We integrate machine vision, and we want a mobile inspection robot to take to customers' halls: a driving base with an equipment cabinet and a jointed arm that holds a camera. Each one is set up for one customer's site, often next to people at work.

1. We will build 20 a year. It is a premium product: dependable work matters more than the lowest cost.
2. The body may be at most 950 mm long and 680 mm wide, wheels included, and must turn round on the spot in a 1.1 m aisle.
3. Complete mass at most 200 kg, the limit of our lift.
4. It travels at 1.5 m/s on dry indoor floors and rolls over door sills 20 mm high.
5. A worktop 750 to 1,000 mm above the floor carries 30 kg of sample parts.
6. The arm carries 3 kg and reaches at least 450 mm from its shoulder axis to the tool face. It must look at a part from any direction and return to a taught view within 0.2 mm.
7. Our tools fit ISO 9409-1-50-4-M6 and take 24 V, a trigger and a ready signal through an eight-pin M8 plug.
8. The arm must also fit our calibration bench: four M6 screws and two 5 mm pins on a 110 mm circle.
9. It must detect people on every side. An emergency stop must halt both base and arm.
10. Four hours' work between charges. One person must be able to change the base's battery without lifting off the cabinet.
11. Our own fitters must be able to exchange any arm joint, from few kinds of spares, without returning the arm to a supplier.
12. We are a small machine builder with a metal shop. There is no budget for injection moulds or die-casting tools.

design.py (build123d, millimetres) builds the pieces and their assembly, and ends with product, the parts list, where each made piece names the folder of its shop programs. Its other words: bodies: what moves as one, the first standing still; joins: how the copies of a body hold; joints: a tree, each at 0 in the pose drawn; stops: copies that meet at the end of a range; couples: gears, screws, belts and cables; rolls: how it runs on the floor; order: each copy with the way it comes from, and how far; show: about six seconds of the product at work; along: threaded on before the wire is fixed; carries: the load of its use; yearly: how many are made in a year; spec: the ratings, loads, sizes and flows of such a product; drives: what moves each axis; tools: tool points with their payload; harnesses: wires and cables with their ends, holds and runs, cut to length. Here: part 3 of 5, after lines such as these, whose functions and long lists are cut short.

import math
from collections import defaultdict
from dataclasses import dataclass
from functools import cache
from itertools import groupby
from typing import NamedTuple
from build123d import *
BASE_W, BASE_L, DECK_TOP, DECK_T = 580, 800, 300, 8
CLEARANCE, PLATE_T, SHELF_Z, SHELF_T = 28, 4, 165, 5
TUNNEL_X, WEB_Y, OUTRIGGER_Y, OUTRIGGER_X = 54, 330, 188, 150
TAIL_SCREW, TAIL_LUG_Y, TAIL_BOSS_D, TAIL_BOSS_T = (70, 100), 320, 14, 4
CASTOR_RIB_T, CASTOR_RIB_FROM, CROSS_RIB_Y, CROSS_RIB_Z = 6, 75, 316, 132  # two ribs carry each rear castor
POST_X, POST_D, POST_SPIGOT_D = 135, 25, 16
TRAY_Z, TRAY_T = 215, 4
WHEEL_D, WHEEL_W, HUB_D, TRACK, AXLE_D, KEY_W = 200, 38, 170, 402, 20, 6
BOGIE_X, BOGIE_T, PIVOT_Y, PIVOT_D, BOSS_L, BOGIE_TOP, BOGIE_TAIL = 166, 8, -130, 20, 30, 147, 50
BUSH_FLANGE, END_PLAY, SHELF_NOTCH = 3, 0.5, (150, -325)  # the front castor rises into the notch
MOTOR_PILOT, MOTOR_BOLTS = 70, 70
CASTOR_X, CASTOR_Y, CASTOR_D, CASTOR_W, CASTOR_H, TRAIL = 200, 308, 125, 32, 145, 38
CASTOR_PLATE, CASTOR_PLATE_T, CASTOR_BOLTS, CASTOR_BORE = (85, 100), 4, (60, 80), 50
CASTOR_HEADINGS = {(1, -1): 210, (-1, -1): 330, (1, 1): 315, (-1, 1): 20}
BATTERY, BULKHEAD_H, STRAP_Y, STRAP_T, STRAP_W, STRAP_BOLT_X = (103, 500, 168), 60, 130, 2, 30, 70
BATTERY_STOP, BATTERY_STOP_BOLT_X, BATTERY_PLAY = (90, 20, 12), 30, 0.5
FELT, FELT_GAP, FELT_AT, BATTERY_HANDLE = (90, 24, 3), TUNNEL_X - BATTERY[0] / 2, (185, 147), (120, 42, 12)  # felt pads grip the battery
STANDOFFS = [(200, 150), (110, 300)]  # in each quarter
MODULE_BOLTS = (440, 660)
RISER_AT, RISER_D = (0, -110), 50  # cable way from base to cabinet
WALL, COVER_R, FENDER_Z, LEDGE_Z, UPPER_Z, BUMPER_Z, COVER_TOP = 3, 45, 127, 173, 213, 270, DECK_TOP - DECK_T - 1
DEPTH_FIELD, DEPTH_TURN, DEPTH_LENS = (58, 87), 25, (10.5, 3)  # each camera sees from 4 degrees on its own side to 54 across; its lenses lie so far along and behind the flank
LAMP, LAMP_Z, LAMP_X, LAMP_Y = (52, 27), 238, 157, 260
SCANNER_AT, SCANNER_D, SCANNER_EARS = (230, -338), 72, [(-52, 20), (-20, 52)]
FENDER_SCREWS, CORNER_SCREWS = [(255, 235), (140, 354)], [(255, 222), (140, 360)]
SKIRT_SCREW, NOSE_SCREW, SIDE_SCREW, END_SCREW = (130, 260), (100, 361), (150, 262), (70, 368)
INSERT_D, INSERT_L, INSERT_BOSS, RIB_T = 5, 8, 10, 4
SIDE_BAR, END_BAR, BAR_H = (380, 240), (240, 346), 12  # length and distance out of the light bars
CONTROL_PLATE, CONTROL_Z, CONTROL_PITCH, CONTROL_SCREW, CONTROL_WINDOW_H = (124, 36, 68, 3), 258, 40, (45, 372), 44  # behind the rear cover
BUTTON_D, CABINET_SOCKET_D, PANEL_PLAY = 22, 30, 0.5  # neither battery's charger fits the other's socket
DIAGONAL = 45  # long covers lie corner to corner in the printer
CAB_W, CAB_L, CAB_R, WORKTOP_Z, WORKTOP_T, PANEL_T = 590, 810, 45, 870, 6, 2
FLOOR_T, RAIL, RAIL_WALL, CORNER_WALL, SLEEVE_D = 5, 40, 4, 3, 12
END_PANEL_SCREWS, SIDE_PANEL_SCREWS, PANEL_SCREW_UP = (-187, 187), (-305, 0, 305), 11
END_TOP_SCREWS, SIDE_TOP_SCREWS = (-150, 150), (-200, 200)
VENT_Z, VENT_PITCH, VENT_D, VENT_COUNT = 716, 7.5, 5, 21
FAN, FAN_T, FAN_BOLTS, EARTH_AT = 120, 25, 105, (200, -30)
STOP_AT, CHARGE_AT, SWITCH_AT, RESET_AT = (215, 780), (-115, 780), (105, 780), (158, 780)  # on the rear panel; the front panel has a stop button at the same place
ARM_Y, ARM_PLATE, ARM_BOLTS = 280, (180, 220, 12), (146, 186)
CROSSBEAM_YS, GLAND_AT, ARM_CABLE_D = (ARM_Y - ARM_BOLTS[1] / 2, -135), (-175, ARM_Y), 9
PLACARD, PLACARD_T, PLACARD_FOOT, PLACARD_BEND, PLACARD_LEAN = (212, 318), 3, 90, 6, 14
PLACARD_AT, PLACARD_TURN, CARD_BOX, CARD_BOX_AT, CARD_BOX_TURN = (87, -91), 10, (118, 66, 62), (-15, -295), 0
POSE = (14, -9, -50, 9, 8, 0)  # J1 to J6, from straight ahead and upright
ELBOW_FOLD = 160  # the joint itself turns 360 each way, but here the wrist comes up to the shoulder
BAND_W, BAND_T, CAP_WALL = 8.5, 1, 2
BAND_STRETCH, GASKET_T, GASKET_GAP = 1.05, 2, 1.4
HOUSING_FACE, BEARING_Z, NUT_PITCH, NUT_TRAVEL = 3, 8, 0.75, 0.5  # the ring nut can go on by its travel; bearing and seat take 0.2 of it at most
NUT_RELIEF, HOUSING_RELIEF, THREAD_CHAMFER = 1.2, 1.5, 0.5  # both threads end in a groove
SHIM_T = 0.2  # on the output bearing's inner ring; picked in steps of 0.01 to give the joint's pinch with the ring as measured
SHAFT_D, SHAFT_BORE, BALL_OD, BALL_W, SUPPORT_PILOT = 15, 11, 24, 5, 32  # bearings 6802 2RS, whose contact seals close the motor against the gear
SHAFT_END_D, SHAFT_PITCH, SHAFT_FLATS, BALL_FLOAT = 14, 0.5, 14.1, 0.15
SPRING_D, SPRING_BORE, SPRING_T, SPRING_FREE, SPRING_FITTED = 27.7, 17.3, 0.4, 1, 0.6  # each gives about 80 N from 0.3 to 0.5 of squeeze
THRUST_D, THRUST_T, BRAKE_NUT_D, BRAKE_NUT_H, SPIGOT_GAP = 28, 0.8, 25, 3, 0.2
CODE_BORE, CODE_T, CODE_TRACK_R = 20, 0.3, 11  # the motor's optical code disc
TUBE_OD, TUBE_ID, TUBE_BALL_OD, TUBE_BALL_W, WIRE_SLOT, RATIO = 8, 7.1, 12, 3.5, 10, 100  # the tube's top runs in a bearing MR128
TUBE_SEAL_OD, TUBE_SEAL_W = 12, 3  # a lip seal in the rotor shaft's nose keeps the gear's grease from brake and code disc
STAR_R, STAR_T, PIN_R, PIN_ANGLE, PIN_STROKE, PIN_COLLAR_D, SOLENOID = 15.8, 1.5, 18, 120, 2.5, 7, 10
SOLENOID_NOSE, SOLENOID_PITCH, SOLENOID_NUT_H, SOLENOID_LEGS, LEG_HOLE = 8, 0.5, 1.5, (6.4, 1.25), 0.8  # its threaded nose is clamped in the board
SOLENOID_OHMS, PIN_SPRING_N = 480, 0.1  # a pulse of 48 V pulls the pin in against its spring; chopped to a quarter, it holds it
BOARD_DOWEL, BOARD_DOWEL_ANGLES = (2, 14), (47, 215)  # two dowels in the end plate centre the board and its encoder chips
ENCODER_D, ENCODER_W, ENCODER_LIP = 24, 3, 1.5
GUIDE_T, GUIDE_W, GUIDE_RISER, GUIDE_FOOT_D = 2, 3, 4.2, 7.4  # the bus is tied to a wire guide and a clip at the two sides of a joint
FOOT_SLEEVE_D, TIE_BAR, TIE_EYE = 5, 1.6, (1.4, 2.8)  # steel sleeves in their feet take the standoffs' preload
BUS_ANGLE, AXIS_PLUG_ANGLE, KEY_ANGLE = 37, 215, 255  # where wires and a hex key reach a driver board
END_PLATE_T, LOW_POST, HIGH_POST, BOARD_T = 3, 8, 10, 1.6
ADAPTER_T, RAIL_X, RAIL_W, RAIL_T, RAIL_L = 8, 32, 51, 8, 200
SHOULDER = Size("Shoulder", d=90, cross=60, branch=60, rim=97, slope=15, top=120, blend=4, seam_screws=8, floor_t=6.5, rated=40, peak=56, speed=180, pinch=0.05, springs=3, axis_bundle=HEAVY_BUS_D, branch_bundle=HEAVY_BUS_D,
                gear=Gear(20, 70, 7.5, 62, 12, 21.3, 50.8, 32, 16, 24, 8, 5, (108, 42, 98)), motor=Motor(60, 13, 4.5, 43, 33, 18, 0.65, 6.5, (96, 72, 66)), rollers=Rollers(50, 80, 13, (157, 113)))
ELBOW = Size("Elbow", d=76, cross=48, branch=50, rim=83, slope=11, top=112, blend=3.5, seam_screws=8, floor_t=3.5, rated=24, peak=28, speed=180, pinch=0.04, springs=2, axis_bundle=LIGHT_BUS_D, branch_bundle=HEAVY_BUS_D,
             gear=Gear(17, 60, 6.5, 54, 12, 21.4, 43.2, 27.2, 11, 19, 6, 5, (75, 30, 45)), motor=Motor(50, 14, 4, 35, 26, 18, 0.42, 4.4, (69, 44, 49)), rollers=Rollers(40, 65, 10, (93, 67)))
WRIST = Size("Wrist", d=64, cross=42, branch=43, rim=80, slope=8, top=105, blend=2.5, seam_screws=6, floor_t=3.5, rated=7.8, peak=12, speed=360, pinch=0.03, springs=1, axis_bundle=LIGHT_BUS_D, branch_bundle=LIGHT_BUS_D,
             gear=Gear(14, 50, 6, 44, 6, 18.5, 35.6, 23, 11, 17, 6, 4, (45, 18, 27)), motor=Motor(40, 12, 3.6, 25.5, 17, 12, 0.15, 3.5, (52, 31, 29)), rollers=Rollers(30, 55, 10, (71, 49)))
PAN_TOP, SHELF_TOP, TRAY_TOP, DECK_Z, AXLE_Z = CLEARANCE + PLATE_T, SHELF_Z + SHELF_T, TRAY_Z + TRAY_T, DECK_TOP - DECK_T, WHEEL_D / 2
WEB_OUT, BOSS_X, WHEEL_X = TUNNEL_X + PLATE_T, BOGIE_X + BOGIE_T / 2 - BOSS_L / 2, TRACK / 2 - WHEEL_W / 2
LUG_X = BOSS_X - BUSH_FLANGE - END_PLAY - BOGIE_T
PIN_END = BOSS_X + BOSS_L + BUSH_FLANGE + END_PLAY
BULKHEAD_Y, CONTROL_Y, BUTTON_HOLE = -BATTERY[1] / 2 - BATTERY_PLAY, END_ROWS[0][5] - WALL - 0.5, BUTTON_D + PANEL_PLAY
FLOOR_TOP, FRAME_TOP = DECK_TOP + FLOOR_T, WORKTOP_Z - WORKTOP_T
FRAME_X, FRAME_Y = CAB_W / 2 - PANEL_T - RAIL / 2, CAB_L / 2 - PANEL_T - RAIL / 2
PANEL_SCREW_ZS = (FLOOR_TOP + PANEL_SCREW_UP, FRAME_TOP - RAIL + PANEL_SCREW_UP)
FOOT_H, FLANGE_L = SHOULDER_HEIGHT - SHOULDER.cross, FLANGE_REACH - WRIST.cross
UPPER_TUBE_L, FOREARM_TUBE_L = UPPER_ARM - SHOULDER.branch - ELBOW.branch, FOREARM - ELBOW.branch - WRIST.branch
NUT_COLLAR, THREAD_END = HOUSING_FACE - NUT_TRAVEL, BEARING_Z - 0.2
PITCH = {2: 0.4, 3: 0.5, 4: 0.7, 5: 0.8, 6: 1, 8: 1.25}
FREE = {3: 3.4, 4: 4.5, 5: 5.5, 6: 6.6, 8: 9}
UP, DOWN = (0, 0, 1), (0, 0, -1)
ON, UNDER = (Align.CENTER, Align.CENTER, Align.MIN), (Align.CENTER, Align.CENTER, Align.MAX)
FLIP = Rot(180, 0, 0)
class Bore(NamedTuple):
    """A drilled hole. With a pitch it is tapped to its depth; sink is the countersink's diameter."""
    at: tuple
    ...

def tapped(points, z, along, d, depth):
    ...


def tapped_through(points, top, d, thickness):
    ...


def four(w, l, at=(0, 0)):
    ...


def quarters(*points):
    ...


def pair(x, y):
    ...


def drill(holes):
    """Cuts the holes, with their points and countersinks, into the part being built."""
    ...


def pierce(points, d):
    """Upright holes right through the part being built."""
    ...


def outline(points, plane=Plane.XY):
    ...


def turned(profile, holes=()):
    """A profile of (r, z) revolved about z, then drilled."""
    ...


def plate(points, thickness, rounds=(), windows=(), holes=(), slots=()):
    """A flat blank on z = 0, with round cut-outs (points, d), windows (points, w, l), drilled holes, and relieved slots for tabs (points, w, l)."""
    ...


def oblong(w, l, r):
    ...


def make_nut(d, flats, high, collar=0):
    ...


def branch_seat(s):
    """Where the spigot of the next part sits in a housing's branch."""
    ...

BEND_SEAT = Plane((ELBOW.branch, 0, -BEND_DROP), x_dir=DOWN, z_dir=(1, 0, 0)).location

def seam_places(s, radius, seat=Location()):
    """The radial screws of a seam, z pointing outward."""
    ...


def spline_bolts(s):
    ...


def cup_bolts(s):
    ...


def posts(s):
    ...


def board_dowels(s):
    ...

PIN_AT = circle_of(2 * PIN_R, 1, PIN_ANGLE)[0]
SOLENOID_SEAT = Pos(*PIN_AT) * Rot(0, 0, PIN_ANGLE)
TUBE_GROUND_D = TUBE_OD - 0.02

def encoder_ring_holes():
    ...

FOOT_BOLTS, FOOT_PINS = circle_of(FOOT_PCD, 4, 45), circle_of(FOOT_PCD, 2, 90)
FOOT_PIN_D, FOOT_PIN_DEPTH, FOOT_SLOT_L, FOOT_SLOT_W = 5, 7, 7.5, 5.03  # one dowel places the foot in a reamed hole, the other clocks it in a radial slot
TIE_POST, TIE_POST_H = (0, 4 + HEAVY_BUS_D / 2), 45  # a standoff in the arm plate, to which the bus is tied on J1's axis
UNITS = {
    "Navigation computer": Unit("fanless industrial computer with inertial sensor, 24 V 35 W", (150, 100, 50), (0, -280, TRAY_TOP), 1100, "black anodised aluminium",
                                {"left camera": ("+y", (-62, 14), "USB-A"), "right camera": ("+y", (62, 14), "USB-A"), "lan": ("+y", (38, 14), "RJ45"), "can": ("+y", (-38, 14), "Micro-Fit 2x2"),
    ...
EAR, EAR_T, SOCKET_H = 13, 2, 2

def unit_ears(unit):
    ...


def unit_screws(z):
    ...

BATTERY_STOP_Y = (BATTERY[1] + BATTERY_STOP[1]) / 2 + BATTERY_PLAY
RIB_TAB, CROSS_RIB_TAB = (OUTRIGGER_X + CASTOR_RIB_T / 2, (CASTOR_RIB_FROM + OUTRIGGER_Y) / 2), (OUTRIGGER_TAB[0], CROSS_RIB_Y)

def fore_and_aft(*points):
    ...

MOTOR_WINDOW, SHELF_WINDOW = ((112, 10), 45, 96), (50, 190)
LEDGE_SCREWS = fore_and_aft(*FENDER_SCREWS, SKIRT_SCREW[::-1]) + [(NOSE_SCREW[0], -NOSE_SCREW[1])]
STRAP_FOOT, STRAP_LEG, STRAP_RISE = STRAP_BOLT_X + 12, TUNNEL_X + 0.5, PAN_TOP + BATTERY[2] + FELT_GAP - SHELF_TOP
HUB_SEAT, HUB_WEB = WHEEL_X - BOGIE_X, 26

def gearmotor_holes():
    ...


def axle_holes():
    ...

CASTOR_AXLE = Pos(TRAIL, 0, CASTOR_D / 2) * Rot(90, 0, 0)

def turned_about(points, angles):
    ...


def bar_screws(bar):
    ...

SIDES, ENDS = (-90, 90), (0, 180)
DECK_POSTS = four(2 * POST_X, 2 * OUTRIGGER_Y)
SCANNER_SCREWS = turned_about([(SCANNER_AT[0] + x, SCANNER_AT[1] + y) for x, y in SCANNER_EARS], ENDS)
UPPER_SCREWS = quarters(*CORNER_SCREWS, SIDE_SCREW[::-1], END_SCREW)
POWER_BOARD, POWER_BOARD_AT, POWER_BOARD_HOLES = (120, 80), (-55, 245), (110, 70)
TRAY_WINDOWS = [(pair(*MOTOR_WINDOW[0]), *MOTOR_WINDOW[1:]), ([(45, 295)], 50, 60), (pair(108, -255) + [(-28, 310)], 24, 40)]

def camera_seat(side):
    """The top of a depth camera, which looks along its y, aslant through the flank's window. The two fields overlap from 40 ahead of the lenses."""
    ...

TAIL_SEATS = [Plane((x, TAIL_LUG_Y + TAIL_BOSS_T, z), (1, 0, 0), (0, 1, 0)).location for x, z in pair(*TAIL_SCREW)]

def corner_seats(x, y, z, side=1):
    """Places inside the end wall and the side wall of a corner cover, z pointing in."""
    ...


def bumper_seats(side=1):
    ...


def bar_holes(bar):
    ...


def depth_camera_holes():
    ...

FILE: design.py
END_RAIL_L, SIDE_RAIL_L, CROSSBEAM_L = CAB_W - 2 * CAB_R, CAB_L - 2 * CAB_R, 2 * FRAME_X - RAIL


def rail_holes(panel, top):
    """A rail lies along x, with its panel on the +y side. Its holes are drilled in the welded frame, through one jig plate for each face."""
    depth = RAIL_WALL + 2 * PITCH[4]
    return [Bore((x, RAIL / 2, PANEL_SCREW_UP - RAIL / 2), (0, -1, 0), 4, depth, PITCH[4]) for x in panel] + tapped([(x, 0) for x in top], RAIL / 2, DOWN, 4, depth)


def arm_bolt_holes(offset):
    """The lower wall takes a sleeve, so that the bolt doesn't crush the tube."""
    return [Bore((x, y, side * RAIL / 2), (0, 0, -side), d, RAIL_WALL) for side, d in ((1, FREE[8]), (-1, SLEEVE_D + 0.5)) for x, y in pair(ARM_BOLTS[0] / 2, offset)]


RAILS = {"End rail": (END_RAIL_L, rail_holes(END_PANEL_SCREWS, END_TOP_SCREWS)),
         "Arm rail": (END_RAIL_L, rail_holes(END_PANEL_SCREWS, END_TOP_SCREWS) + arm_bolt_holes(ARM_Y + ARM_BOLTS[1] / 2 - FRAME_Y)),
         "Side rail": (SIDE_RAIL_L, rail_holes(SIDE_PANEL_SCREWS, SIDE_TOP_SCREWS)),
         "Crossbeam": (CROSSBEAM_L, arm_bolt_holes(0))}


@cache
def make_rail(name):
    length, holes = RAILS[name]
    with BuildPart() as rail:
        Box(length, RAIL, RAIL)
        Box(length, RAIL - 2 * RAIL_WALL, RAIL - 2 * RAIL_WALL, mode=Mode.SUBTRACT)
        drill(holes)
    return rail.part


def floor_holes():
    return tapped_through(unit_screws(FLOOR_TOP), FLOOR_T, 4, FLOOR_T) + [Bore((*EARTH_AT, 0), UP, FREE[4], FLOOR_T, sink=9.2)]


@cache
def make_cabinet_floor():
    return plate(oblong(CAB_W, CAB_L, CAB_R), FLOOR_T, rounds=[(four(*MODULE_BOLTS), FREE[8]), ([RISER_AT], RISER_D)], holes=floor_holes())


WORKTOP_SCREWS = quarters((END_TOP_SCREWS[1], FRAME_Y), (FRAME_X, SIDE_TOP_SCREWS[1]))


def worktop_holes():
    return [Bore((x, y, WORKTOP_T), DOWN, FREE[4], WORKTOP_T, sink=9.2) for x, y in WORKTOP_SCREWS] + [Bore((*GLAND_AT, WORKTOP_T), DOWN, 16, WORKTOP_T + 3, 1.5)]


@cache
def make_worktop():
    return plate(oblong(CAB_W, CAB_L, CAB_R), WORKTOP_T, rounds=[(four(*ARM_BOLTS, (0, ARM_Y)), FREE[8])], holes=worktop_holes())


def arm_plate_holes():
    t = ARM_PLATE[2]
    return ([Bore((x, y, t), DOWN, FREE[8], t, sink=18.3) for x, y in four(*ARM_BOLTS)] + tapped_through(FOOT_BOLTS, t, 6, t) + tapped_through([TIE_POST], t, 5, t)
            + [Bore((x, y, t), DOWN, FOOT_PIN_D, t + 1, reamed=True) for x, y in FOOT_PINS])


@cache
def make_arm_plate():
    return plate(oblong(ARM_PLATE[0], ARM_PLATE[1], 12), ARM_PLATE[2], holes=arm_plate_holes())


VENT = [((i - (VENT_COUNT - 1) / 2) * VENT_PITCH, VENT_Z + (k - (VENT_COUNT - 1) / 2) * VENT_PITCH) for i in range(VENT_COUNT) for k in range(VENT_COUNT)]
PANEL_GAP = 2  # an opening of the welded frame may be 3 small, and both sides are coated


def panel_screws(xs):
    return [(x, z) for x in xs for z in PANEL_SCREW_ZS]


def panel(width, rounds):
    """A flat panel, its height along y; rounds are (points, d)."""
    with BuildSketch() as blank:
        with Locations((0, (FLOOR_TOP + FRAME_TOP) / 2)):
            Rectangle(width - 2 * PANEL_GAP, FRAME_TOP - FLOOR_TOP - 2 * PANEL_GAP)
    with BuildPart() as sheet:
        extrude(Face(blank.wire(), [Wire.make_circle(d / 2, Plane((x, y, 0))) for points, d in rounds for x, y in points]), PANEL_T, dir=UP, clean=False)
    return sheet.part


@cache
def make_side_panel():
    return panel(SIDE_RAIL_L, [(panel_screws(SIDE_PANEL_SCREWS), FREE[4])])


@cache
def make_front_panel():
    return panel(END_RAIL_L, [(panel_screws(END_PANEL_SCREWS), FREE[4]), (VENT, VENT_D), ([STOP_AT], BUTTON_HOLE)])


REAR_CONTROLS = [([STOP_AT, SWITCH_AT, RESET_AT], BUTTON_HOLE), ([CHARGE_AT], CABINET_SOCKET_D + PANEL_PLAY)]


@cache
def make_rear_panel():
    return panel(END_RAIL_L, [(panel_screws(END_PANEL_SCREWS), FREE[4]), (VENT, VENT_D), *REAR_CONTROLS])


@cache
def make_fan_frame():
    """The air leaves past the struts, along +z."""
    with BuildPart() as frame:
        extrude(outline(oblong(FAN, FAN, 6)), FAN_T, dir=DOWN)
        Cylinder(FAN / 2 - 2, FAN_T, align=UNDER, mode=Mode.SUBTRACT)
        Box(FAN - 2, 5, 3, align=UNDER)
        Box(5, FAN - 2, 3, align=UNDER)
        revolve(outline([(0, -18), (5, -18), (5, -14), (3, -14), (3, -3), (21, -3), (21, 0), (0, 0)], Plane.XZ), Axis.Z)
        pierce(four(FAN_BOLTS, FAN_BOLTS), FREE[4])
    return frame.part


@cache
def make_fan_rotor():
    with BuildPart() as rotor:
        revolve(outline([(0, -23), (21, -23), (21, -4), (3.05, -4), (3.05, -13.95), (5.05, -13.95), (5.05, -18.05), (0, -18.05)], Plane.XZ), Axis.Z)
        with Locations((0, 0, -13.5)):
            with PolarLocations(36, 7):
                Box(37, 24, 1.2, rotation=(35, 0, 0))
    return rotor.part


@cache
def make_grommet(hole, panel_t):
    r = hole / 2
    return turned([(r - 4, -2), (r + 1.5, -2), (r + 1.5, 0), (r, 0), (r, panel_t), (r + 4, panel_t), (r + 4, panel_t + 2, 1), (r - 4, panel_t + 2, 1)])


@cache
def make_gland():
    """M16, closed on the arm's cable."""
    bore = ARM_CABLE_D / 2
    with BuildPart() as gland:
        revolve(outline([(bore, -8), (8, -8), (8, 0), (7.6, 0), (7.6, 5.5), (10.6, 5.5), (10.6, 19.5), (7.6, 25), (bore, 25)], Plane.XZ), Axis.Z)
        add(make_nut(ARM_CABLE_D, 19, 3.5))
    return gland.part


@cache
def make_placard():
    """An A4 sign holder: a foot, and a face that leans back over it."""
    t, lean = PLACARD_T, math.radians(PLACARD_LEAN)
    top = Vector(math.sin(lean), math.cos(lean)) * PLACARD[1]
    back = top + Vector(math.cos(lean), -math.sin(lean)) * t
    section = [(0, 0, -PLACARD_BEND - t), (PLACARD_FOOT, 0), (PLACARD_FOOT, t), (t / math.tan(math.pi / 4 - lean / 2), t, -PLACARD_BEND), (back.X, back.Y), (top.X, top.Y)]
    with BuildPart() as placard:
        extrude(outline(section, Plane.YZ), PLACARD[0] / 2, both=True)
    return placard.part


@cache
def make_card_box():
    """A desk holder for cards: two pockets between sloping cheeks."""
    w, l, h = CARD_BOX
    with BuildPart() as box:
        extrude(outline([(-l / 2, 0), (l / 2, 0), (l / 5, h, -6), (-l / 5, h, -6), (-l / 2, h / 2, -6)], Plane.YZ), w / 2, both=True)
        with Locations((0, -l / 2 + 13, WALL), (0, 1, WALL)):
            Box(w - 4 * WALL, 20, h, align=ON, mode=Mode.SUBTRACT)
    return box.part


# ==== Where every copy stands, what holds it, and the order of assembly
# Screws, ring nuts and brake nuts go in with medium threadlocker; glued seats in the joints take retaining compound.

PIECES, PLACES, BODIES = {}, defaultdict(list), defaultdict(list, chassis=[])
JOINS, JOINTS, COUPLES, DRIVES, STOPS = [], [], [], [], []
X, Y, Z = Vector(1, 0, 0), Vector(0, 1, 0), Vector(0, 0, 1)
ALUMINIUM, SHEET_ALUMINIUM, STEEL = "aluminium 6061-T6", "aluminium 5052-H32", "mild steel S235"
BLUE_GREY, ARM_GREY, CAP_BLUE, WHITE = "#4b6189 paint", "#7c8494 paint", "#9cc6ee paint", "#eceef2 paint"


def made(name, material, finish, **more):
    PIECES[name] = {"folder": name.lower().replace(" ", "_"), "material": material, "finish": finish, **more}
    return name


def bought(name, what, material, finish, grams, **more):
    PIECES[name] = {"bought": what, "material": material, "finish": finish, "grams": grams, **more}
    return name


def standard(name, what):
    PIECES[name] = {"bought": what}
    return name


def screw(norm, d, length):
    kind = {"ISO4762": "Cap screw", "ISO7380": "Button screw", "ISO10642": "Countersunk screw"}[norm]
    return standard(f"{kind} M{d}x{length}", f"{norm} M{d}x{length}")


def thread(male, d, pitch, z0, z1):
    return {"male": male, "d": d, "pitch": pitch, "from": [0, 0, z0], "to": [0, 0, z1]}


def threads(holes):
    return [{"male": False, "d": h.d, "pitch": h.pitch, "from": h.at, "to": Vector(h.at) + Vector(h.along) * h.depth} for h in holes if h.pitch]


def standoff(d, length, stud):
    return bought(f"Standoff M{d}x{length}", f"male-female hexagon standoff M{d} x {length} + {stud}", "steel", "nickel", round(0.02 * d * d * length, 1),
                  threads=[thread(True, d, PITCH[d], 0, -stud), thread(False, d, PITCH[d], length, length - 2 * d)])


def large_washer():
    return bought("Large washer", "large washer 8.4 x 30 x 3", "steel", "zinc steel", 15)


def lock_nut():
    return standard("Lock nut M4", "ISO10511 M4")


def edge_grommet(w, l, panel_t):
    return bought(f"Edge grommet {w}x{l}", f"rubber edging for a {panel_t} mm panel, {2 * (w + l)} long", "rubber", "black rubber", round((w + l) / 25))


def put(piece, body, *places):
    """Places copies of a piece on a body, and gives their names."""
    names = [f"{piece}-{len(PLACES[piece]) + k + 1}" for k in range(len(places))]
    PLACES[piece] += places
    BODIES[body] += names
    return names


def join(how, copies, *others):
    JOINS.extend([copy, other, how] for copy in copies for group in others for other in group)
    return copies


def step(copies, way=None, travel=60):
    return {"put": copies} if way is None else {"put": copies, "from": way, "travel": travel}


def group(name, steps, way, travel):
    return [{"group": name, "steps": steps}, step(["@" + name], way, travel)]


def axis_of(place):
    return Plane(place).z_dir


def spots(points, z, frame=Location()):
    return [frame * Pos(x, y, z) for x, y in points]


def flipped(places):
    return [place * FLIP for place in places]


def screw_in(piece, body, places, travel=30):
    """One step for screws that point the same way."""
    return step(put(piece, body, *places), axis_of(places[0]), travel)


def hinge(name, on, moves, place, **more):
    JOINTS.append({"name": name, "type": "hinge", "on": on, "moves": moves, "at": place.position, "axis": axis_of(place), **more})


def mount_units(z):
    steps = []
    for name, unit in UNITS.items():
        if unit.at[2] == z:
            case = put(bought(name, unit.bought, "plastic" if "plastic" in unit.finish else "aluminium", unit.finish, unit.grams), "chassis", *map(Pos, unit.places))
            over_the_rail = {"put": case, "path": [Z * min(120, FRAME_TOP - RAIL - z - unit.size[2] - 20), X * math.copysign(CAB_W, unit.at[0])]}
            steps += [over_the_rail if z == FLOOR_TOP else step(case, Z, 100), screw_in(screw("ISO7380", 4, 6), "chassis", [ear for at in unit.places for ear in spots(unit_ears(unit), EAR_T, Pos(at))])]
    return steps


def upright(x):
    """For a plate that stands lengthwise with its first face at x."""
    return Plane.YZ.offset(x).location


def outward(side, x, y):
    """A place at axle height, z pointing away from the middle."""
    return Pos(side * x, y, AXLE_Z) * Rot(0, side * 90, 0)


HAND = {1: "right", -1: "left"}  # as seen from the front

def weld_chassis():
    def part(name, *places):
        return put(made(name, STEEL, "black paint"), "chassis", *places)

    pan = part("Pan", Pos(0, 0, CLEARANCE))
    steps = [step(pan)]
    for side in HAND:
        web = join("weld", part("Web", upright(side * (TUNNEL_X + PLATE_T / 2) - PLATE_T / 2)), pan)
        outriggers = join("weld", part("Outrigger", *[Plane((0, y + side * PLATE_T / 2, 0), X * side, Y * -side).location for y in (OUTRIGGER_Y, -OUTRIGGER_Y)]), pan, web)
        lug = join("weld", part("Pivot lug", Pos(0, PIVOT_Y, 0) * upright(side * (LUG_X + BOGIE_T / 2) - BOGIE_T / 2)), pan)
        pin = join("weld", put(made("Pivot pin", "structural steel S355", "steel"), "chassis", outward(side, TUNNEL_X, PIVOT_Y)), web, lug)
        rib = join("weld", part("Castor rib", upright(side * RIB_TAB[0] - CASTOR_RIB_T / 2)), pan, outriggers[:1])
        shelf = join("weld", part("Shelf", Pos(0, 0, SHELF_Z) if side > 0 else Pos(0, 0, SHELF_TOP) * Rot(0, 180, 0)), web, outriggers, lug, rib)
        cross_rib = join("weld", part("Cross rib", Plane((0, CROSS_RIB_Y + side * CASTOR_RIB_T / 2, 0), X * side, Y * -side).location), shelf, web, rib)
        block = join("weld", part("Castor block", Pos(side * CASTOR_X, CASTOR_Y, CASTOR_H)), shelf, rib)
        deck_posts = join("weld", part("Deck post", *spots(fore_and_aft((side * POST_X, OUTRIGGER_Y)), SHELF_TOP)), shelf)
        tail_lug = join("weld", part("Tail lug", Plane((0, TAIL_LUG_Y - PLATE_T, TAIL_SCREW[1]), Z * side, Y).location), web)
        steps += [step(web, Z, 150), step(outriggers + lug, Z, 150), step(rib, Z, 150), step(pin, X * side, 160), step(shelf, Z),
                  {"put": cross_rib, "path": [Z * -10, Y * 80]}, step(tail_lug, X * side), step(block, -Z), step(deck_posts, Z)]
    bulkhead = part("Bulkhead", Plane.XZ.offset(-BULKHEAD_Y).location)
    return steps + [step(join("weld", bulkhead, pan, ["Web-1", "Web-2"]), Z, 150)]


def fit_castor(side, end, body):
    name, what = f"{'rear' if end > 0 else 'front'} {HAND[side]} castor", "low swivel castor, top plate 100 x 85, 125 x 32 polyurethane, 200 kg"
    at = Pos(side * CASTOR_X, end * CASTOR_Y, 0)
    swung = at * Rot(0, 0, CASTOR_HEADINGS[side, end])
    parts = (put(bought("Castor plate", what, "steel", "zinc steel", 360), body, at) + put(bought("Castor fork", what, "steel", "#232a3a paint", 520), name + " fork", swung)
             + put(bought("Castor wheel", what, "PA6", "#252d48 plastic", 290), name + " wheel", swung * CASTOR_AXLE)
             + put(bought("Castor tyre", what, "polyurethane", "#b4c2d6 plastic", 120), name + " wheel", swung * CASTOR_AXLE))
    hinge(name + " swivel", body, name + " fork", at)
    hinge(name + " wheel", name + " fork", name + " wheel", swung * CASTOR_AXLE)
    steps, fork = [step(parts, -Z, 150)], Plane(swung)
    for seat in flipped(spots(four(*CASTOR_BOLTS), CASTOR_H - CASTOR_PLATE_T, at)):
        along, across, _ = fork.to_local_coords(seat.position)
        past_the_wheel = [fork.y_dir * math.copysign(35, across)] * (end < 0 or along > 0 and abs(across) < 35)
        steps.append({"put": put(screw("ISO7380", 8, 12), body, seat), "path": [Z * -12.05, *past_the_wheel, Z * -CASTOR_D]})
    return steps


def swing_to_shelf(y, z, face):
    """Degrees that a bogie turns until the corner at y, z closes the gap between its face and the shelf."""
    arm = math.hypot(y - PIVOT_Y, z - AXLE_Z)
    return round(math.degrees(math.asin((SHELF_Z - AXLE_Z) / arm) - math.asin((face - AXLE_Z) / arm)), 2)


def close_shaft(body, end_face):
    washer = put(large_washer(), body, end_face)
    return [step(washer, axis_of(end_face)), screw_in(screw("ISO4762", 8, 20), body, [end_face * Pos(0, 0, 3)])]


def fit_bogie(side):
    body, wheel, out, shelf = f"{HAND[side]} bogie", f"{HAND[side]} wheel", X * side, f"Shelf-{1 if side > 0 else 2}"
    pivot, axle, hub_at = outward(side, BOSS_X, PIVOT_Y), outward(side, BOGIE_X, 0), outward(side, WHEEL_X, 0)
    arm = put(made("Bogie plate", STEEL, "black paint"), body, upright(side * (BOGIE_X + BOGIE_T / 2) - BOGIE_T / 2))
    pad = join("weld", put(made("Bogie pad", STEEL, "black paint"), body, Pos(side * CASTOR_X, -CASTOR_Y, CASTOR_H) * (Location() if side > 0 else Pos(0, 0, BOGIE_T) * Rot(0, 180, 0))), arm)
    boss = join("weld", put(made("Bogie boss", STEEL, "black paint"), body, pivot), arm)
    bushes = join("press", put(bought("Bush", "flanged sintered bush 20 x 26 x 15, flange 32 x 3", "sintered bronze", "bronze", 27), body, pivot * FLIP, pivot * Pos(0, 0, BOSS_L)), boss)
    what = "brushless planetary gear motor 48 V 400 W, 15 to 1, 200 rpm, 18 N m, with brake, Hall sensors, encoder with index, and a separate sine-cosine safety encoder"
    motor = put(bought("Gearmotor", what, "aluminium", "black paint", 3600, threads=threads(gearmotor_holes())), body, axle)
    shaft = put(bought("Gearmotor shaft", what, "steel", "steel", 330, threads=threads(axle_holes())), wheel, axle)
    hub = put(made("Wheel hub", ALUMINIUM, "aluminium"), wheel, hub_at)
    tyre = join("glue", put(bought("Drive tyre", "polyurethane tyre 200 x 38 for bonding to a 170 hub", "polyurethane", "dark grey plastic", 480), wheel, hub_at), hub)
    lift, drop = swing_to_shelf(SHELF_NOTCH[1], SHELF_Z, CASTOR_H + BOGIE_T), swing_to_shelf(BOGIE_TAIL, BOGIE_TOP, BOGIE_TOP)
    hinge(body, "chassis", body, Pos(pivot.position) * Rot(0, 90, 0), range=[-lift, drop], holds_by="load")  # the floor sets it: a 20 mm sill takes 3.1 degrees of lift and 5.5 of drop
    STOPS.extend({"joint": body, "at": angle, "between": piece + [shelf]} for angle, piece in ((drop, arm), (-lift, pad)))
    hinge(wheel, body, wheel, Pos(side * TRACK / 2, 0, AXLE_Z) * Rot(0, 90, 0))
    DRIVES.append({"joint": wheel, "by": motor + shaft, "rated": 18, "peak": 45, "speed": 1150, "brake": True})
    bogie = [step(arm), step(pad, Z), step(boss, out), step(bushes[:1], -out), step(bushes[1:], out), step(motor + shaft, -out, 80),
             screw_in(screw("ISO4762", 6, 20), body, spots(four(MOTOR_BOLTS, MOTOR_BOLTS), BOGIE_T, axle)), *fit_castor(side, -1, body)]
    return [*group(body, bogie, out, 260), *close_shaft("chassis", outward(side, PIN_END, PIVOT_Y)), *group(wheel, [step(hub), step(tyre, out)], out, 120), *close_shaft(wheel, hub_at * Pos(0, 0, HUB_WEB))]


def fit_control(front, block, what, finish, seat, panel_t):
    """A 22 mm control: its front from outside the panel, its block from inside."""
    knob = put(bought(front, what, "plastic", finish, 25, threads=[thread(True, 22, 1.5, 0, -12)]), "chassis", seat)
    contacts = put(bought(block, what, "plastic", "black plastic", 55, threads=[thread(False, 22, 1.5, 0, -14)]), "chassis", seat * Pos(0, 0, -panel_t))
    return [step(knob, axis_of(seat), 30), step(contacts, -axis_of(seat), 30)]


def fit_isolator(seat, panel_t):
    return fit_control("Isolator knob", "Isolator block", "two-pole battery isolator switch 48 V 63 A, 22 mm", "red plastic", seat, panel_t)


def fit_charge_socket(name, volts, d, seat, panel_t, more=""):
    """A battery opens its charge port only to the pilot signal of its own charger, and shuts its main outlet meanwhile."""
    socket = put(bought(name, f"keyed charge socket for {volts} V, two poles of 20 A and a pilot, M{d}{more}", "plastic", "black plastic", 1.5 * d, threads=[thread(True, d, 1.5, 0, -22)]), "chassis", seat)
    nut = put(bought(f"Panel nut M{d}", f"panel nut M{d} x 1.5", "brass", "nickel", round(0.4 * d), threads=[thread(False, d, 1.5, 0, 4)]), "chassis", seat * Pos(0, 0, -panel_t - 4))
    return [step(socket, axis_of(seat), 40), step(nut, -axis_of(seat), 30)]


def fit_base_controls():
    t = CONTROL_PLATE[3]
    release, charge, isolator = [Plane((k * CONTROL_PITCH, CONTROL_Y, CONTROL_Z), Z, Y).location for k in (-1, 0, 1)]
    return [step(put(made("Control plate", SHEET_ALUMINIUM, "black anodised aluminium"), "chassis", Pos(0, CONTROL_Y, TRAY_TOP)), Z), screw_in(screw("ISO7380", 4, 8), "chassis", spots(pair(*CONTROL_SCREW), TRAY_TOP + t)),
            *fit_charge_socket("Base charge socket", 48, BUTTON_D, charge, t), *fit_isolator(isolator, t),
            *fit_control("Release knob", "Release contacts", "selector switch for a 22 mm hole, with plug-in block of 1 NO and 1 NC contact", "black plastic", release, t)]


def cover(name, angle, finish=BLUE_GREY):
    return put(made(name, "PA12", finish), "chassis", Rot(0, 0, angle))


def facing(angle, way=Y):
    return way.rotate(Axis.Z, angle)


def fit_lower_covers():
    steps = [step(cover("Side skirt", a - DIAGONAL), facing(a), 80) for a in SIDES] + [step(cover(name, a), Z, 180) for name in ("Fender", "Mirrored fender") for a in ENDS]
    seats = [Rot(0, 0, 180) * camera_seat(side) for side in (-1, 1)]
    cameras = put(bought("Depth camera", "stereo depth camera, field {} x {} degrees, USB, 5 V 2 W".format(*DEPTH_FIELD), "aluminium", "black paint", 72, threads=threads(depth_camera_holes())), "chassis", *seats)
    steps += group("nose", [step(cover("Nose", 180)), step(cameras, Y), screw_in(screw("ISO7380", 4, 8), "chassis", [seat * Pos(0, 0, WALL) for seat in seats])], -Y, 100)
    return steps + [screw_in(screw("ISO7380", 4, 8), "chassis", spots([p for point in LEDGE_SCREWS for p in pair(*point)], LEDGE_Z))]


POWER_BOARD_PLACE = Pos(*POWER_BOARD_AT, TRAY_TOP + HIGH_POST)


def fit_upper_covers():
    """Each is screwed from below, in the scanner gap, and draws out sideways from under the deck."""
    def inserts(points, angle, shell):
        places = flipped(spots(points, TRAY_TOP, Rot(0, 0, angle)))
        return step(join("press", put(standard("Insert M4", f"INSERT M4x{INSERT_L}"), "chassis", *places), shell), -Z, 20)  # knurled, and melted in

    steps = []
    for name, point, angles, lie in (("Side cover", SIDE_SCREW, SIDES, DIAGONAL), ("Rear cover", END_SCREW, ENDS[:1], 0), ("End cover", END_SCREW, ENDS[1:], 0)):
        for angle in angles:
            shell = cover(name, angle - lie)
            steps += group(shell[0].lower(), [step(shell), inserts(pair(*point), angle, shell)], facing(angle), 60)
    for angle in ENDS:
        for side, shell_name, bumper_name in ((1, "Corner cover", "Bumper"), (-1, "Mirrored corner cover", "Mirrored bumper")):
            turn, away, shell = Rot(0, 0, angle), facing(angle, X * side + Y).normalized(), cover(shell_name, angle)
            corner = [step(shell), inserts([(side * x, y) for x, y in CORNER_SCREWS], angle, shell), step(cover(bumper_name, angle, "#2c3550 paint"), away)]
            corner += [screw_in(standard("Tapping screw", "TAPPING 2.9x9.5"), "chassis", [turn * seat]) for seat in bumper_seats(side)]
            for seat in corner_seats(LAMP_X, LAMP_Y, LAMP_Z, side):
                lamp = put(bought("Signal lamp", "LED signal lamp, oval, 24 V 1 W", "PC", "white plastic", 16), "chassis", turn * seat)
                corner.append({"put": join("glue", lamp, shell), "path": [axis_of(turn * seat) * 10, Z * 80]})
            steps += group(shell[0].lower(), corner, away, 80)
    return steps + [screw_in(screw("ISO7380", 4, 12), "chassis", flipped(spots(UPPER_SCREWS, TRAY_Z)))]


def fit_tray():
    tray = [step(put(made("Tray", SHEET_ALUMINIUM, "black anodised aluminium"), "chassis", Pos(0, 0, TRAY_Z)))]
    tray += [step(put(edge_grommet(w, l, TRAY_T), "chassis", *spots(points, TRAY_Z)), Z, 20) for points, w, l in TRAY_WINDOWS]
    for name, bar, angles in (("Side light bar", SIDE_BAR, SIDES), ("End light bar", END_BAR, ENDS)):
        bars = put(bought(name, f"LED light bar {bar[0]} long, opal, 24 V 2 W", "PC", "#12b8f5 plastic", bar[0] / 5, threads=threads(bar_holes(bar))), "chassis", *[Rot(0, 0, a) for a in angles])
        tray += [step(bars, -Z), screw_in(screw("ISO7380", 4, 10), "chassis", spots(turned_about(bar_screws(bar), angles), TRAY_TOP))]
    for angle in ENDS:
        scanner = put(bought("Scanner", "safety laser scanner 275 degrees, with switched fields and scan data by Ethernet, 24 V 4 W", "aluminium", "black plastic", 670), "chassis", Rot(0, 0, angle) * Pos(*SCANNER_AT, TRAY_TOP))
        tray.append(step(scanner, facing(angle, X - Y).normalized(), 120))
    tray += [screw_in(screw("ISO7380", 4, 6), "chassis", spots(SCANNER_SCREWS, TRAY_TOP + EAR_T)), *fit_base_controls(), *fit_upper_covers()]
    holes = four(*POWER_BOARD_HOLES)
    return [screw_in(standoff(5, TRAY_Z - SHELF_TOP, 6), "chassis", spots(quarters(*STANDOFFS), SHELF_TOP)), *group("tray", tray, Z, 120),
            screw_in(screw("ISO7380", 5, 12), "chassis", spots(quarters(*STANDOFFS), TRAY_TOP)), *mount_units(TRAY_TOP),
            screw_in(standoff(3, HIGH_POST, 6), "chassis", spots(holes, -HIGH_POST, POWER_BOARD_PLACE)), step(put(made("Power board", "FR4", "green"), "chassis", POWER_BOARD_PLACE), Z),
            screw_in(screw("ISO7380", 3, 6), "chassis", spots(holes, BOARD_T, POWER_BOARD_PLACE))]


def line_tunnel():
    felt, steps = bought("Felt pad", "self-adhesive felt pad {} x {} x {}".format(*FELT), "felt", "dark grey felt", 2), []
    for k, side in enumerate(HAND, 1):
        pads = put(felt, "chassis", *[Plane((side * TUNNEL_X, y, z), Y, X * -side).location for y, z in pair(*FELT_AT)])
        steps.append(step(join("glue", pads, [f"Web-{k}"]), X * -side, 20))
    for place in spots(fore_and_aft((0, STRAP_Y)), SHELF_TOP):
        strap = put(made("Battery strap", "steel DC01", "zinc steel"), "chassis", place)
        steps += group(strap[0].lower(), [step(strap), step(join("glue", put(felt, "chassis", place * Pos(0, 0, STRAP_RISE) * FLIP), strap), -Z)], Z, 60)
    return steps + [screw_in(screw("ISO7380", 5, 8), "chassis", spots(quarters((STRAP_BOLT_X, STRAP_Y)), SHELF_TOP + STRAP_T))]


def fit_battery():
    """It goes into the finished base, as it does at every change."""
    what = "lithium battery 48 V 34 Ah with handle, management on CAN, thermistor, 50 A fuse, charge port fused 15 A with pilot interlock, and an outlet fused 5 A"
    behind = Pos(0, BATTERY_STOP_Y, PAN_TOP)
    return [step(put(bought("Base battery", what, "aluminium", "dark grey paint", 14000), "chassis", Pos(0, 0, PAN_TOP)), Y, BASE_L),
            step(put(made("Battery stop", ALUMINIUM, "aluminium"), "chassis", behind), Y, 150), screw_in(screw("ISO4762", 4, 16), "chassis", spots(pair(BATTERY_STOP_BOLT_X, 0), BATTERY_STOP[2], behind)),
            step(cover("Tail", 0), Y, 100), screw_in(screw("ISO7380", 4, 8), "chassis", TAIL_SEATS, 100)]


def build_base():
    steps = weld_chassis() + [step(put(edge_grommet(*SHELF_WINDOW, SHELF_T), "chassis", *spots(pair(*MOTOR_WINDOW[0]), SHELF_Z)), Z, 20)]
    steps += fit_bogie(1) + fit_bogie(-1) + fit_castor(1, 1, "chassis") + fit_castor(-1, 1, "chassis") + line_tunnel() + fit_lower_covers() + fit_tray()
    steps += [step(put(made("Deck", SHEET_ALUMINIUM, "#262c3c paint"), "chassis", Pos(0, 0, DECK_Z)), Z), screw_in(screw("ISO10642", 8, 20), "chassis", spots(DECK_POSTS, DECK_TOP - 0.19))]
    return steps + fit_battery()


EARTH_RING_Z = FLOOR_TOP + 3.2  # between two nuts, on a spot that is masked from the paint


def build_cabinet():
    def member(name, *places):
        return put(made(name, "aluminium 6063-T6", WHITE), "chassis", *places)

    floor = put(made("Cabinet floor", SHEET_ALUMINIUM, WHITE), "chassis", Pos(0, 0, DECK_TOP))
    signs = [(1, 1), (-1, 1), (-1, -1), (1, -1)]
    corners = join("weld", member("Corner post", *[Pos(sx * END_RAIL_L / 2, sy * SIDE_RAIL_L / 2, FLOOR_TOP) * Rot(0, 0, 90 * k) for k, (sx, sy) in enumerate(signs)]), floor)
    low, high = [], []
    for k in range(4):
        name, place, ends = "Side rail" if k % 2 else "End rail", Rot(0, 0, 90 * k) * Pos(0, FRAME_X if k % 2 else FRAME_Y, 0), [corners[k], corners[(k + 1) % 4]]
        low += join("weld", member(name, place * Pos(0, 0, FLOOR_TOP + RAIL / 2)), ends, floor)
        high += join("weld", member(name if k else "Arm rail", place * Pos(0, 0, FRAME_TOP - RAIL / 2)), ends)
    beams = join("weld", member("Crossbeam", *[Pos(0, y, FRAME_TOP - RAIL / 2) for y in CROSSBEAM_YS]), high[1::2])
    earth = [screw_in(standard("Earth stud", "ISO10642 M4x16"), "chassis", flipped(spots([EARTH_AT], DECK_TOP + 0.12))), screw_in(standard("Nut M4", "ISO4032 M4"), "chassis", spots([EARTH_AT], FLOOR_TOP))]
    steps = group("cabinet frame", [step(floor), step(corners, Z), step(low, Z, 580), step(high, Z), step(beams, Z), *earth], Z, 60)
    steps += [step(put(large_washer(), "chassis", *spots(four(*MODULE_BOLTS), FLOOR_TOP)), Z), screw_in(screw("ISO4762", 8, 16), "chassis", spots(four(*MODULE_BOLTS), FLOOR_TOP + 3)),
              *mount_units(FLOOR_TOP), screw_in(lock_nut(), "chassis", spots([EARTH_AT], EARTH_RING_Z + 0.8))]
    bolts, plate_top = four(*ARM_BOLTS, (0, ARM_Y)), WORKTOP_Z + ARM_PLATE[2]
    gland = put(standard("Cable gland", "GLAND M16"), "chassis", Pos(*GLAND_AT, WORKTOP_Z))  # it seals the worktop over the arm controller
    riser = put(bought("Floor grommet", "rubber grommet for a 50 mm hole, 5 mm panel", "rubber", "black rubber", 7), "chassis", Pos(*RISER_AT, DECK_TOP))
    return steps + [step(riser, Z, 20), step(put(made("Worktop", SHEET_ALUMINIUM, "aluminium"), "chassis", Pos(0, 0, FRAME_TOP)), Z), screw_in(screw("ISO10642", 4, 12), "chassis", spots(WORKTOP_SCREWS, WORKTOP_Z - 0.12)),
                    step(gland, Z, 20), step(put(made("Arm plate", ALUMINIUM, "aluminium"), "chassis", Pos(0, ARM_Y, WORKTOP_Z)), Z), screw_in(screw("ISO10642", 8, 70), "chassis", spots(bolts, plate_top - 0.19), 80),
                    step(put(bought("Spacer sleeve", "spacer sleeve 12 x 8.4 x 36", "steel", "zinc steel", 16), "chassis", *spots(bolts, FRAME_TOP - RAIL)), -Z),
                    step(put(large_washer(), "chassis", *spots(bolts, FRAME_TOP - RAIL - 3)), -Z), screw_in(standard("Nut M8", "ISO4032 M8"), "chassis", flipped(spots(bolts, FRAME_TOP - RAIL - 3)), 20)]


PANEL_PLACES = [Rot(0, 0, 90 * k) * Plane((0, (FRAME_X if k % 2 else FRAME_Y) + RAIL / 2, 0), -X, Y).location for k in range(4)]


def fit_panels():
    steps = []
    for name, place in zip(("Rear panel", "Side panel", "Front panel", "Side panel"), PANEL_PLACES):
        sheet, out = put(made(name, SHEET_ALUMINIUM, WHITE), "chassis", place), axis_of(place)
        if name == "Side panel":
            steps += [step(sheet, out), screw_in(screw("ISO7380", 4, 8), "chassis", spots(panel_screws(SIDE_PANEL_SCREWS), PANEL_T, place))]
            continue
        fan, vent, what = name.lower().replace("panel", "fan"), place * Pos(0, VENT_Z, 0), f"fan {FAN} x {FAN_T}, 24 V 3 W"
        at = vent if name == "Rear panel" else vent * Pos(0, 0, -FAN_T) * FLIP  # in at the front, out at the rear
        parts = put(bought("Fan frame", what, "plastic", "grey plastic", 110), "chassis", at) + put(bought("Fan rotor", what, "plastic", "grey plastic", 45), fan, at)
        hinge(fan, "chassis", fan, at)
        fitted = [step(sheet), step(parts, -out), screw_in(screw("ISO7380", 4, 35), "chassis", spots(four(FAN_BOLTS, FAN_BOLTS), PANEL_T, vent), 45),
                  screw_in(lock_nut(), "chassis", flipped(spots(four(FAN_BOLTS, FAN_BOLTS), -FAN_T, vent)))]
        if name == "Rear panel":
            fitted += fit_charge_socket("Cabinet charge socket", 24, CABINET_SOCKET_D, place * Pos(*CHARGE_AT, PANEL_T), PANEL_T, ", with 2 NC contacts that the plug forces open")
            fitted += fit_isolator(place * Pos(*SWITCH_AT, PANEL_T), PANEL_T)
            fitted += fit_control("Reset button", "Reset contacts", "flush push button for a 22 mm hole, with plug-in block of 1 NO contact", "blue plastic", place * Pos(*RESET_AT, PANEL_T), PANEL_T)
        fitted += fit_control("Stop button", "Stop contacts", "emergency stop mushroom for a 22 mm hole, with plug-in block of 2 NC contacts", "red plastic", place * Pos(*STOP_AT, PANEL_T), PANEL_T)
        steps += [*group(name.lower(), fitted, out, 80), screw_in(screw("ISO7380", 4, 8), "chassis", spots(panel_screws(END_PANEL_SCREWS), PANEL_T, place))]
    return steps


# The arm's frames: OUT is a joint's output side, CASE its housing side.
FOOT = Pos(0, ARM_Y, WORKTOP_Z + ARM_PLATE[2])
OUT, CASE = {}, {}
OUT[1] = FOOT * Pos(0, 0, FOOT_H)
CASE[1] = OUT[1] * Rot(0, 0, 180 + POSE[0])
OUT[2] = CASE[1] * branch_seat(SHOULDER)
CASE[2] = OUT[2] * Rot(0, 0, POSE[1])
UPPER_TUBE_AT = CASE[2] * branch_seat(SHOULDER)
CASE[3] = UPPER_TUBE_AT * Pos(0, 0, UPPER_TUBE_L) * FLIP * branch_seat(ELBOW).inverse()
OUT[3] = CASE[3] * Rot(0, 0, 180 + POSE[2])
FOREARM_AT = OUT[3] * BEND_SEAT
CASE[4] = FOREARM_AT * Pos(0, 0, FOREARM_TUBE_L) * FLIP * branch_seat(WRIST).inverse()
OUT[4] = CASE[4] * Rot(0, 0, POSE[3])
CASE[5] = OUT[4] * branch_seat(WRIST).inverse()
OUT[5] = CASE[5] * Rot(0, 0, POSE[4] - 90)
CASE[6] = OUT[5] * branch_seat(WRIST).inverse()
OUT[6] = CASE[6] * Rot(0, 0, 180 + POSE[5])
CAMERA_AT = OUT[6] * Plane((RAIL_X, 0, -FLANGE_L - ADAPTER_T), DOWN, X).location
AXES = {1: ("base", SHOULDER), 2: ("shoulder", SHOULDER), 3: ("elbow", ELBOW), 4: ("wrist 1", WRIST), 5: ("wrist 2", WRIST), 6: ("wrist 3", WRIST)}
RANGES = {n: [-360, 360] for n in (1, 2, 4, 5)} | {3: [-ELBOW_FOLD - POSE[2], ELBOW_FOLD - POSE[2]]}  # J6 is endless
DRIVER_BOARDS = {n: f"{s.name} driver board" for n, (_, s) in AXES.items()} | {6: "Last driver board"}
LINKS = ["chassis", "shoulder link", "upper arm", "forearm", "wrist 1 link", "wrist 2 link", "tool"]

def build_joint(n):
    """The steps that build joint n on the bench. J1 and J2 stand on their outputs; the others drive theirs."""
    (name, s), at, out = AXES[n], CASE[n], OUT[n]
    fixed, driven = (LINKS[n], LINKS[n - 1]) if n < 3 else (LINKS[n - 1], LINKS[n])
    fast, clutch, catch, z = name + " rotor", name + " brake star", name + " brake pin", axis_of(at)
    gear = f"strain wave reducer, cup component set {s.gear.size} with hollow wave generator, {RATIO} to 1, {s.rated} N m"
    motor = f"frameless torque motor {s.motor.od} x {s.motor.stack}, bore {s.motor.bore}, 48 V, {s.motor.torque} N m"
    rollers = f"crossed roller bearing {s.rollers.bore} x {s.rollers.od} x {s.rollers.width}, split outer ring"

    def own(piece, material, finish, body, place=at, **more):
        return put(made(f"{s.name} {piece}", material, finish, **more), body, place)

    def level(height):
        return at * Pos(0, 0, height)

    def ball_bearing(height):
        """Outer and inner ring; only the inner one is pressed."""
        return put(standard("Ball bearing outer ring", "BEARING 6802"), fixed, level(height)) + join("press", put(standard("Ball bearing inner ring", "BEARING 6802"), fast, level(height)), shaft)

    housing = own("housing", "aluminium A356", ARM_GREY, fixed, threads=[thread(False, s.nut_d, NUT_PITCH, HOUSING_FACE, THREAD_END)])
    support, shaft = own("stator support", ALUMINIUM, "aluminium", fixed), own("rotor shaft", "steel C45", "steel", fast, threads=[thread(True, SHAFT_END_D, SHAFT_PITCH, s.journal_top + 2 * SHAFT_PITCH, s.shaft_top)])
    end_plate, nut = own("end plate", ALUMINIUM, "aluminium", fixed), own("ring nut", ALUMINIUM, "aluminium", fixed, threads=[thread(True, s.nut_d, NUT_PITCH, NUT_COLLAR + NUT_RELIEF, BEARING_Z)])
    flange, disc = own("output flange", "aluminium 7075-T6", "aluminium", driven, out), own("clamp disc", "alloy steel 42CrMo4", "steel", driven, out)
    hub = own("cup hub", "stainless steel 303", "steel", driven, out)
    tube = join("glue", own("cable tube", "stainless steel 304", "steel", driven, out * Pos(0, 0, s.tube_z)), hub)
    board = put(made(DRIVER_BOARDS[n], "FR4", "green"), fixed, level(s.board_z))
    front_ball, rear_ball = ball_bearing(s.front_ball_z), ball_bearing(s.rear_ball_z)
    join("glue", front_ball[:1], support)
    small = f"ball bearing MR128 2RS with contact seals, {TUBE_OD} x {TUBE_BALL_OD} x {TUBE_BALL_W}"
    tube_ball = (join("glue", put(bought("Tube bearing outer ring", small, "bearing steel", "steel", 0.6), fast, level(s.shaft_top - TUBE_BALL_W)), shaft)
                 + join("glue", put(bought("Tube bearing inner ring", small, "bearing steel", "steel", 0.4), driven, level(s.shaft_top - TUBE_BALL_W)), tube))
    tube_seal = join("press", put(bought("Tube seal", f"shaft seal {TUBE_OD} x {TUBE_SEAL_OD} x {TUBE_SEAL_W}, NBR", "rubber NBR", "black rubber", 0.5), fast, level(s.spline_z)), shaft)
    stator = join("glue", put(bought(f"{s.name} stator", motor, "laminated silicon steel", "steel", s.motor.grams[0]), fixed, at), support)
    windings = put(bought(f"{s.name} winding", motor, "copper, potted", "copper", s.motor.grams[1] / 2), fixed, level(s.stack_z) * FLIP, level(s.stack_top))
    rotor = join("glue", put(bought(f"{s.name} rotor", motor, "steel ring with neodymium magnets", "nickel", s.motor.grams[2]), fast, at), shaft)
    spline = put(bought(f"{s.name} circular spline", gear, "cast iron", "grey steel", s.gear.grams[0]), fixed, at)
    cup = put(bought(f"{s.name} flexspline", gear, "alloy steel", "bright steel", s.gear.grams[1]), driven, out)
    wave = join("glue", put(bought(f"{s.name} wave generator", gear, "bearing steel", "bright steel", s.gear.grams[2]), fast, at), shaft)
    races = (put(bought(f"{s.name} bearing outer ring", rollers, "bearing steel", "steel", s.rollers.grams[0]), fixed, at)
             + put(bought(f"{s.name} bearing inner ring", rollers, "bearing steel", "steel", s.rollers.grams[1]), driven, out))
    join("press", races[1:], flange)
    shim = put(bought(f"{s.name} bearing shim", f"precision shim ring {s.rollers.bore} x {2 * s.neck_r:g} x {SHIM_T}, from a set in steps of 0.01", "spring steel", "steel", round(s.rollers.bore / 50, 1)), driven, out * Pos(0, 0, s.bearing_top))
    seal = join("press", put(bought(f"{s.name} shaft seal", f"shaft seal {2 * s.neck_r:g} x {2 * s.neck_r + 10:g} x 4, NBR", "rubber NBR", "black rubber", 4), fixed, level(1)), nut)
    spacer = put(bought("Brake spacer", "hardened shim ring 15 x 18 x 1.5", "steel", "steel", 0.9), fast, level(s.rear_ball_z + BALL_W))
    star = put(made("Brake star", "spring steel", "blackened steel"), clutch, level(s.star_z) * Rot(0, 0, PIN_ANGLE + 45))
    washer = put(made("Thrust washer", "spring steel", "blackened steel"), fast, level(s.star_z + STAR_T))
    springs = put(bought("Disc spring", f"bearing preload disc spring {SPRING_D} x {SPRING_BORE} x {SPRING_T}, free height {SPRING_FREE}", "spring steel", "blackened steel", 1.1, flexible=True), fast,
                  *[level(s.spring_z + k * SPRING_T) for k in range(s.springs)])
    brake_nut = own("brake nut", "free-cutting steel 11SMnPb30", "blackened steel", fast, level(s.journal_top), threads=[thread(False, SHAFT_END_D, SHAFT_PITCH, 2 * SHAFT_PITCH, BRAKE_NUT_H + CODE_T)])
    code_disc = join("glue", put(bought("Code disc", f"reflective optical code disc {CODE_BORE} x {BRAKE_NUT_D} x {CODE_T}, with index", "aluminium", "chrome", 0.15), fast, level(s.shaft_top - CODE_T)), brake_nut)
    hub_at = level(s.tube_top - ENCODER_W) * Rot(0, 0, KEY_ANGLE)
    output_ring = put(bought("Output encoder ring", f"two-pole magnetic encoder ring {ENCODER_D} on a hub, bore {TUBE_OD}", "steel", "black", 8, threads=threads(encoder_ring_holes())), driven, hub_at)
    brake = f"tubular pull solenoid {SOLENOID} x {SOLENOID} with M{SOLENOID_NOSE} nose and two solder pins, {SOLENOID_OHMS} ohm for 48 V pulses, held at 0.3 W, with sprung catch pin ({PIN_SPRING_N} N) and release knob, stroke {PIN_STROKE}"
    solenoid = join("solder", put(bought("Brake solenoid", brake, "steel", "zinc steel", 6, threads=[thread(True, SOLENOID_NOSE, SOLENOID_PITCH, -0.5, -BOARD_T - SOLENOID_NUT_H)]), fixed, level(s.board_top) * SOLENOID_SEAT), board)
    solenoid_nut = put(bought("Solenoid nut", f"round panel nut M{SOLENOID_NOSE} x {SOLENOID_PITCH}", "steel", "zinc steel", 0.4, threads=[thread(False, SOLENOID_NOSE, SOLENOID_PITCH, 0, SOLENOID_NUT_H)]),
                       fixed, level(s.board_z - SOLENOID_NUT_H) * SOLENOID_SEAT)
    dowels = join("press", put(standard("Dowel {}x{}".format(*BOARD_DOWEL), "ISO2338 {}x{}".format(*BOARD_DOWEL)), fixed, *spots(board_dowels(s), s.plate_z, at)), end_plate)
    pin = put(bought("Brake pin", brake, "steel", "steel", 2), catch, *spots([PIN_AT], s.board_top, at))

    hinge(name, LINKS[n - 1], LINKS[n], level(s.cross), **({"range": RANGES[n]} if n in RANGES else {}))
    hinge(fast, fixed, fast, at)
    hinge(clutch, fast, clutch, level(s.star_z), holds_by=washer + star)  # the star slips when the pin catches it at speed
    # Current holds the pin up; the spring that drops it between the spokes is inside the solenoid, and is not drawn
    JOINTS.append({"name": catch, "type": "slide", "on": fixed, "moves": catch, "at": PLACES["Brake pin"][-1].position, "axis": -z, "range": [0, PIN_STROKE], "holds_by": solenoid + pin})
    STOPS.extend({"joint": catch, "at": end, "between": pin + solenoid} for end in (0, PIN_STROKE))
    # Against the housing the rotor turns 100 times as fast as the output, and the other way
    COUPLES.append({"follows": fast, "drive": name, "ratio": RATIO if n < 3 else -RATIO, "between": wave + cup, "unit": True})
    DRIVES.append({"joint": name, "by": stator + rotor, "rated": s.rated, "peak": s.peak, "speed": s.speed, "brake": True})
    steps = [step(housing), step(support, z, 80), step(spline, -z), screw_in(screw("ISO4762", 3, 16), fixed, flipped(spots(spline_bolts(s), s.spline_z, at)), 65), step(stator + windings, z),
             *group(fast, [step(shaft), step(tube_seal, -z, 20), step(rotor, -z), step(front_ball, -z, 30), step(rear_ball, z, 30), step(tube_ball, z, 20)], z, 80),
             step(end_plate, z, 40), step(dowels, z, 20), screw_in(standoff(3, LOW_POST, 8), fixed, spots(posts(s), s.plate_top, at)), step(wave, -z),
             *group(name + " cup", [step(hub), step(cup, -z), step(disc, -z), step(shim, -z)], -z, 60),
             # The flange lies on the anvil and a sleeve pushes the inner ring, so that no force passes the rollers
             *group(name + " output", [step(flange), *group(name + " nut", [step(nut), step(seal, -z, 20)], z, 30), step(races, z, 30)], -z, 30),
             screw_in(screw("ISO4762", s.gear.boss_thread, 20), driven, flipped(spots(cup_bolts(s), s.cup_z - 9, out)), 45),
             step(tube, z, 90),  # its bearing centres it while the adhesive cures
             *[step([part], z, 40) for part in spacer + star + washer + springs], *group(name + " brake nut", [step(brake_nut), step(code_disc, z, 20)], z, 40),
             *group(name + " board", [step(board), step(solenoid + pin, z, 30), step(solenoid_nut, -z, 20)], z, 40),
             step(output_ring, z, 20), screw_in(standard("Set screw M2x6", "ISO4026 M2x6"), driven, [hub_at * Pos(TUBE_GROUND_D / 2 + 6, 0, ENCODER_W / 2) * Rot(0, 90, 0)], 10)]
    for piece, feet in [("wire clip", posts(s)[2:])] + [("wire guide", posts(s)[:2])] * (n < 6):
        holder = own(piece, "PA12", "white plastic", fixed, level(s.board_top))
        sleeves = put(bought("Foot sleeve", f"spacer sleeve {FOOT_SLEEVE_D} x 3.2 x {GUIDE_T}", "steel", "zinc steel", 0.2), fixed, *spots(feet, s.board_top, at))
        steps += group(f"{name} {piece}", [step(holder), step(join("glue", sleeves, holder), -z, 10)], z, 30)
    steps.append(screw_in(standoff(3, HIGH_POST - GUIDE_T, 8), fixed, spots(posts(s) if n < 6 else posts(s)[2:], s.board_top + GUIDE_T, at)))
    if n < 6:
        return steps
    what = f"capsule slip ring {TUBE_ID} mm, 2 ways of 2 A and a twisted data pair"
    slip_ring = (join("glue", put(bought("Slip ring rotor", what, "plastic", "black plastic", 2), driven, out * Pos(0, 0, s.mouth_z)), tube)
                 + join("solder", put(bought("Slip ring stator", what, "brass", "brass", 1.5), fixed, level(s.mouth_z)), board))
    return steps + [screw_in(standoff(3, HIGH_POST, 6), fixed, spots(posts(s)[:2], s.board_top, at)), step(slip_ring, z, 30)]


def close_seam(s, seat, body):
    """Radial screws through a socket into the spigot, and the band that is stretched over them."""
    screws = [screw_in(screw("ISO10642", 3, 8), body, [place], 15) for place in seam_places(s, s.band_r - 0.24, seat)]
    band = bought(f"{s.name} band", f"flat EPDM rubber band, {BAND_W} wide, {BAND_T} thick, lay-flat length {math.pi * s.band_r / BAND_STRETCH:.0f}", "rubber EPDM", "#2b2e36 rubber", round(s.d / 33, 1))
    return screws + [{"put": put(band, body, seat * Pos(0, 0, -BAND_W)), "in_place": "opened"}]  # a closed ring, slipped on beforehand and drawn stretched by 5 %


def panel_socket(name, what, d, pitch, wall, body, place):
    return step(put(bought(name, what, "brass", "nickel", round(0.08 * d * d), threads=[thread(True, d, pitch, 0, -wall)]), body, place), axis_of(place), 30)
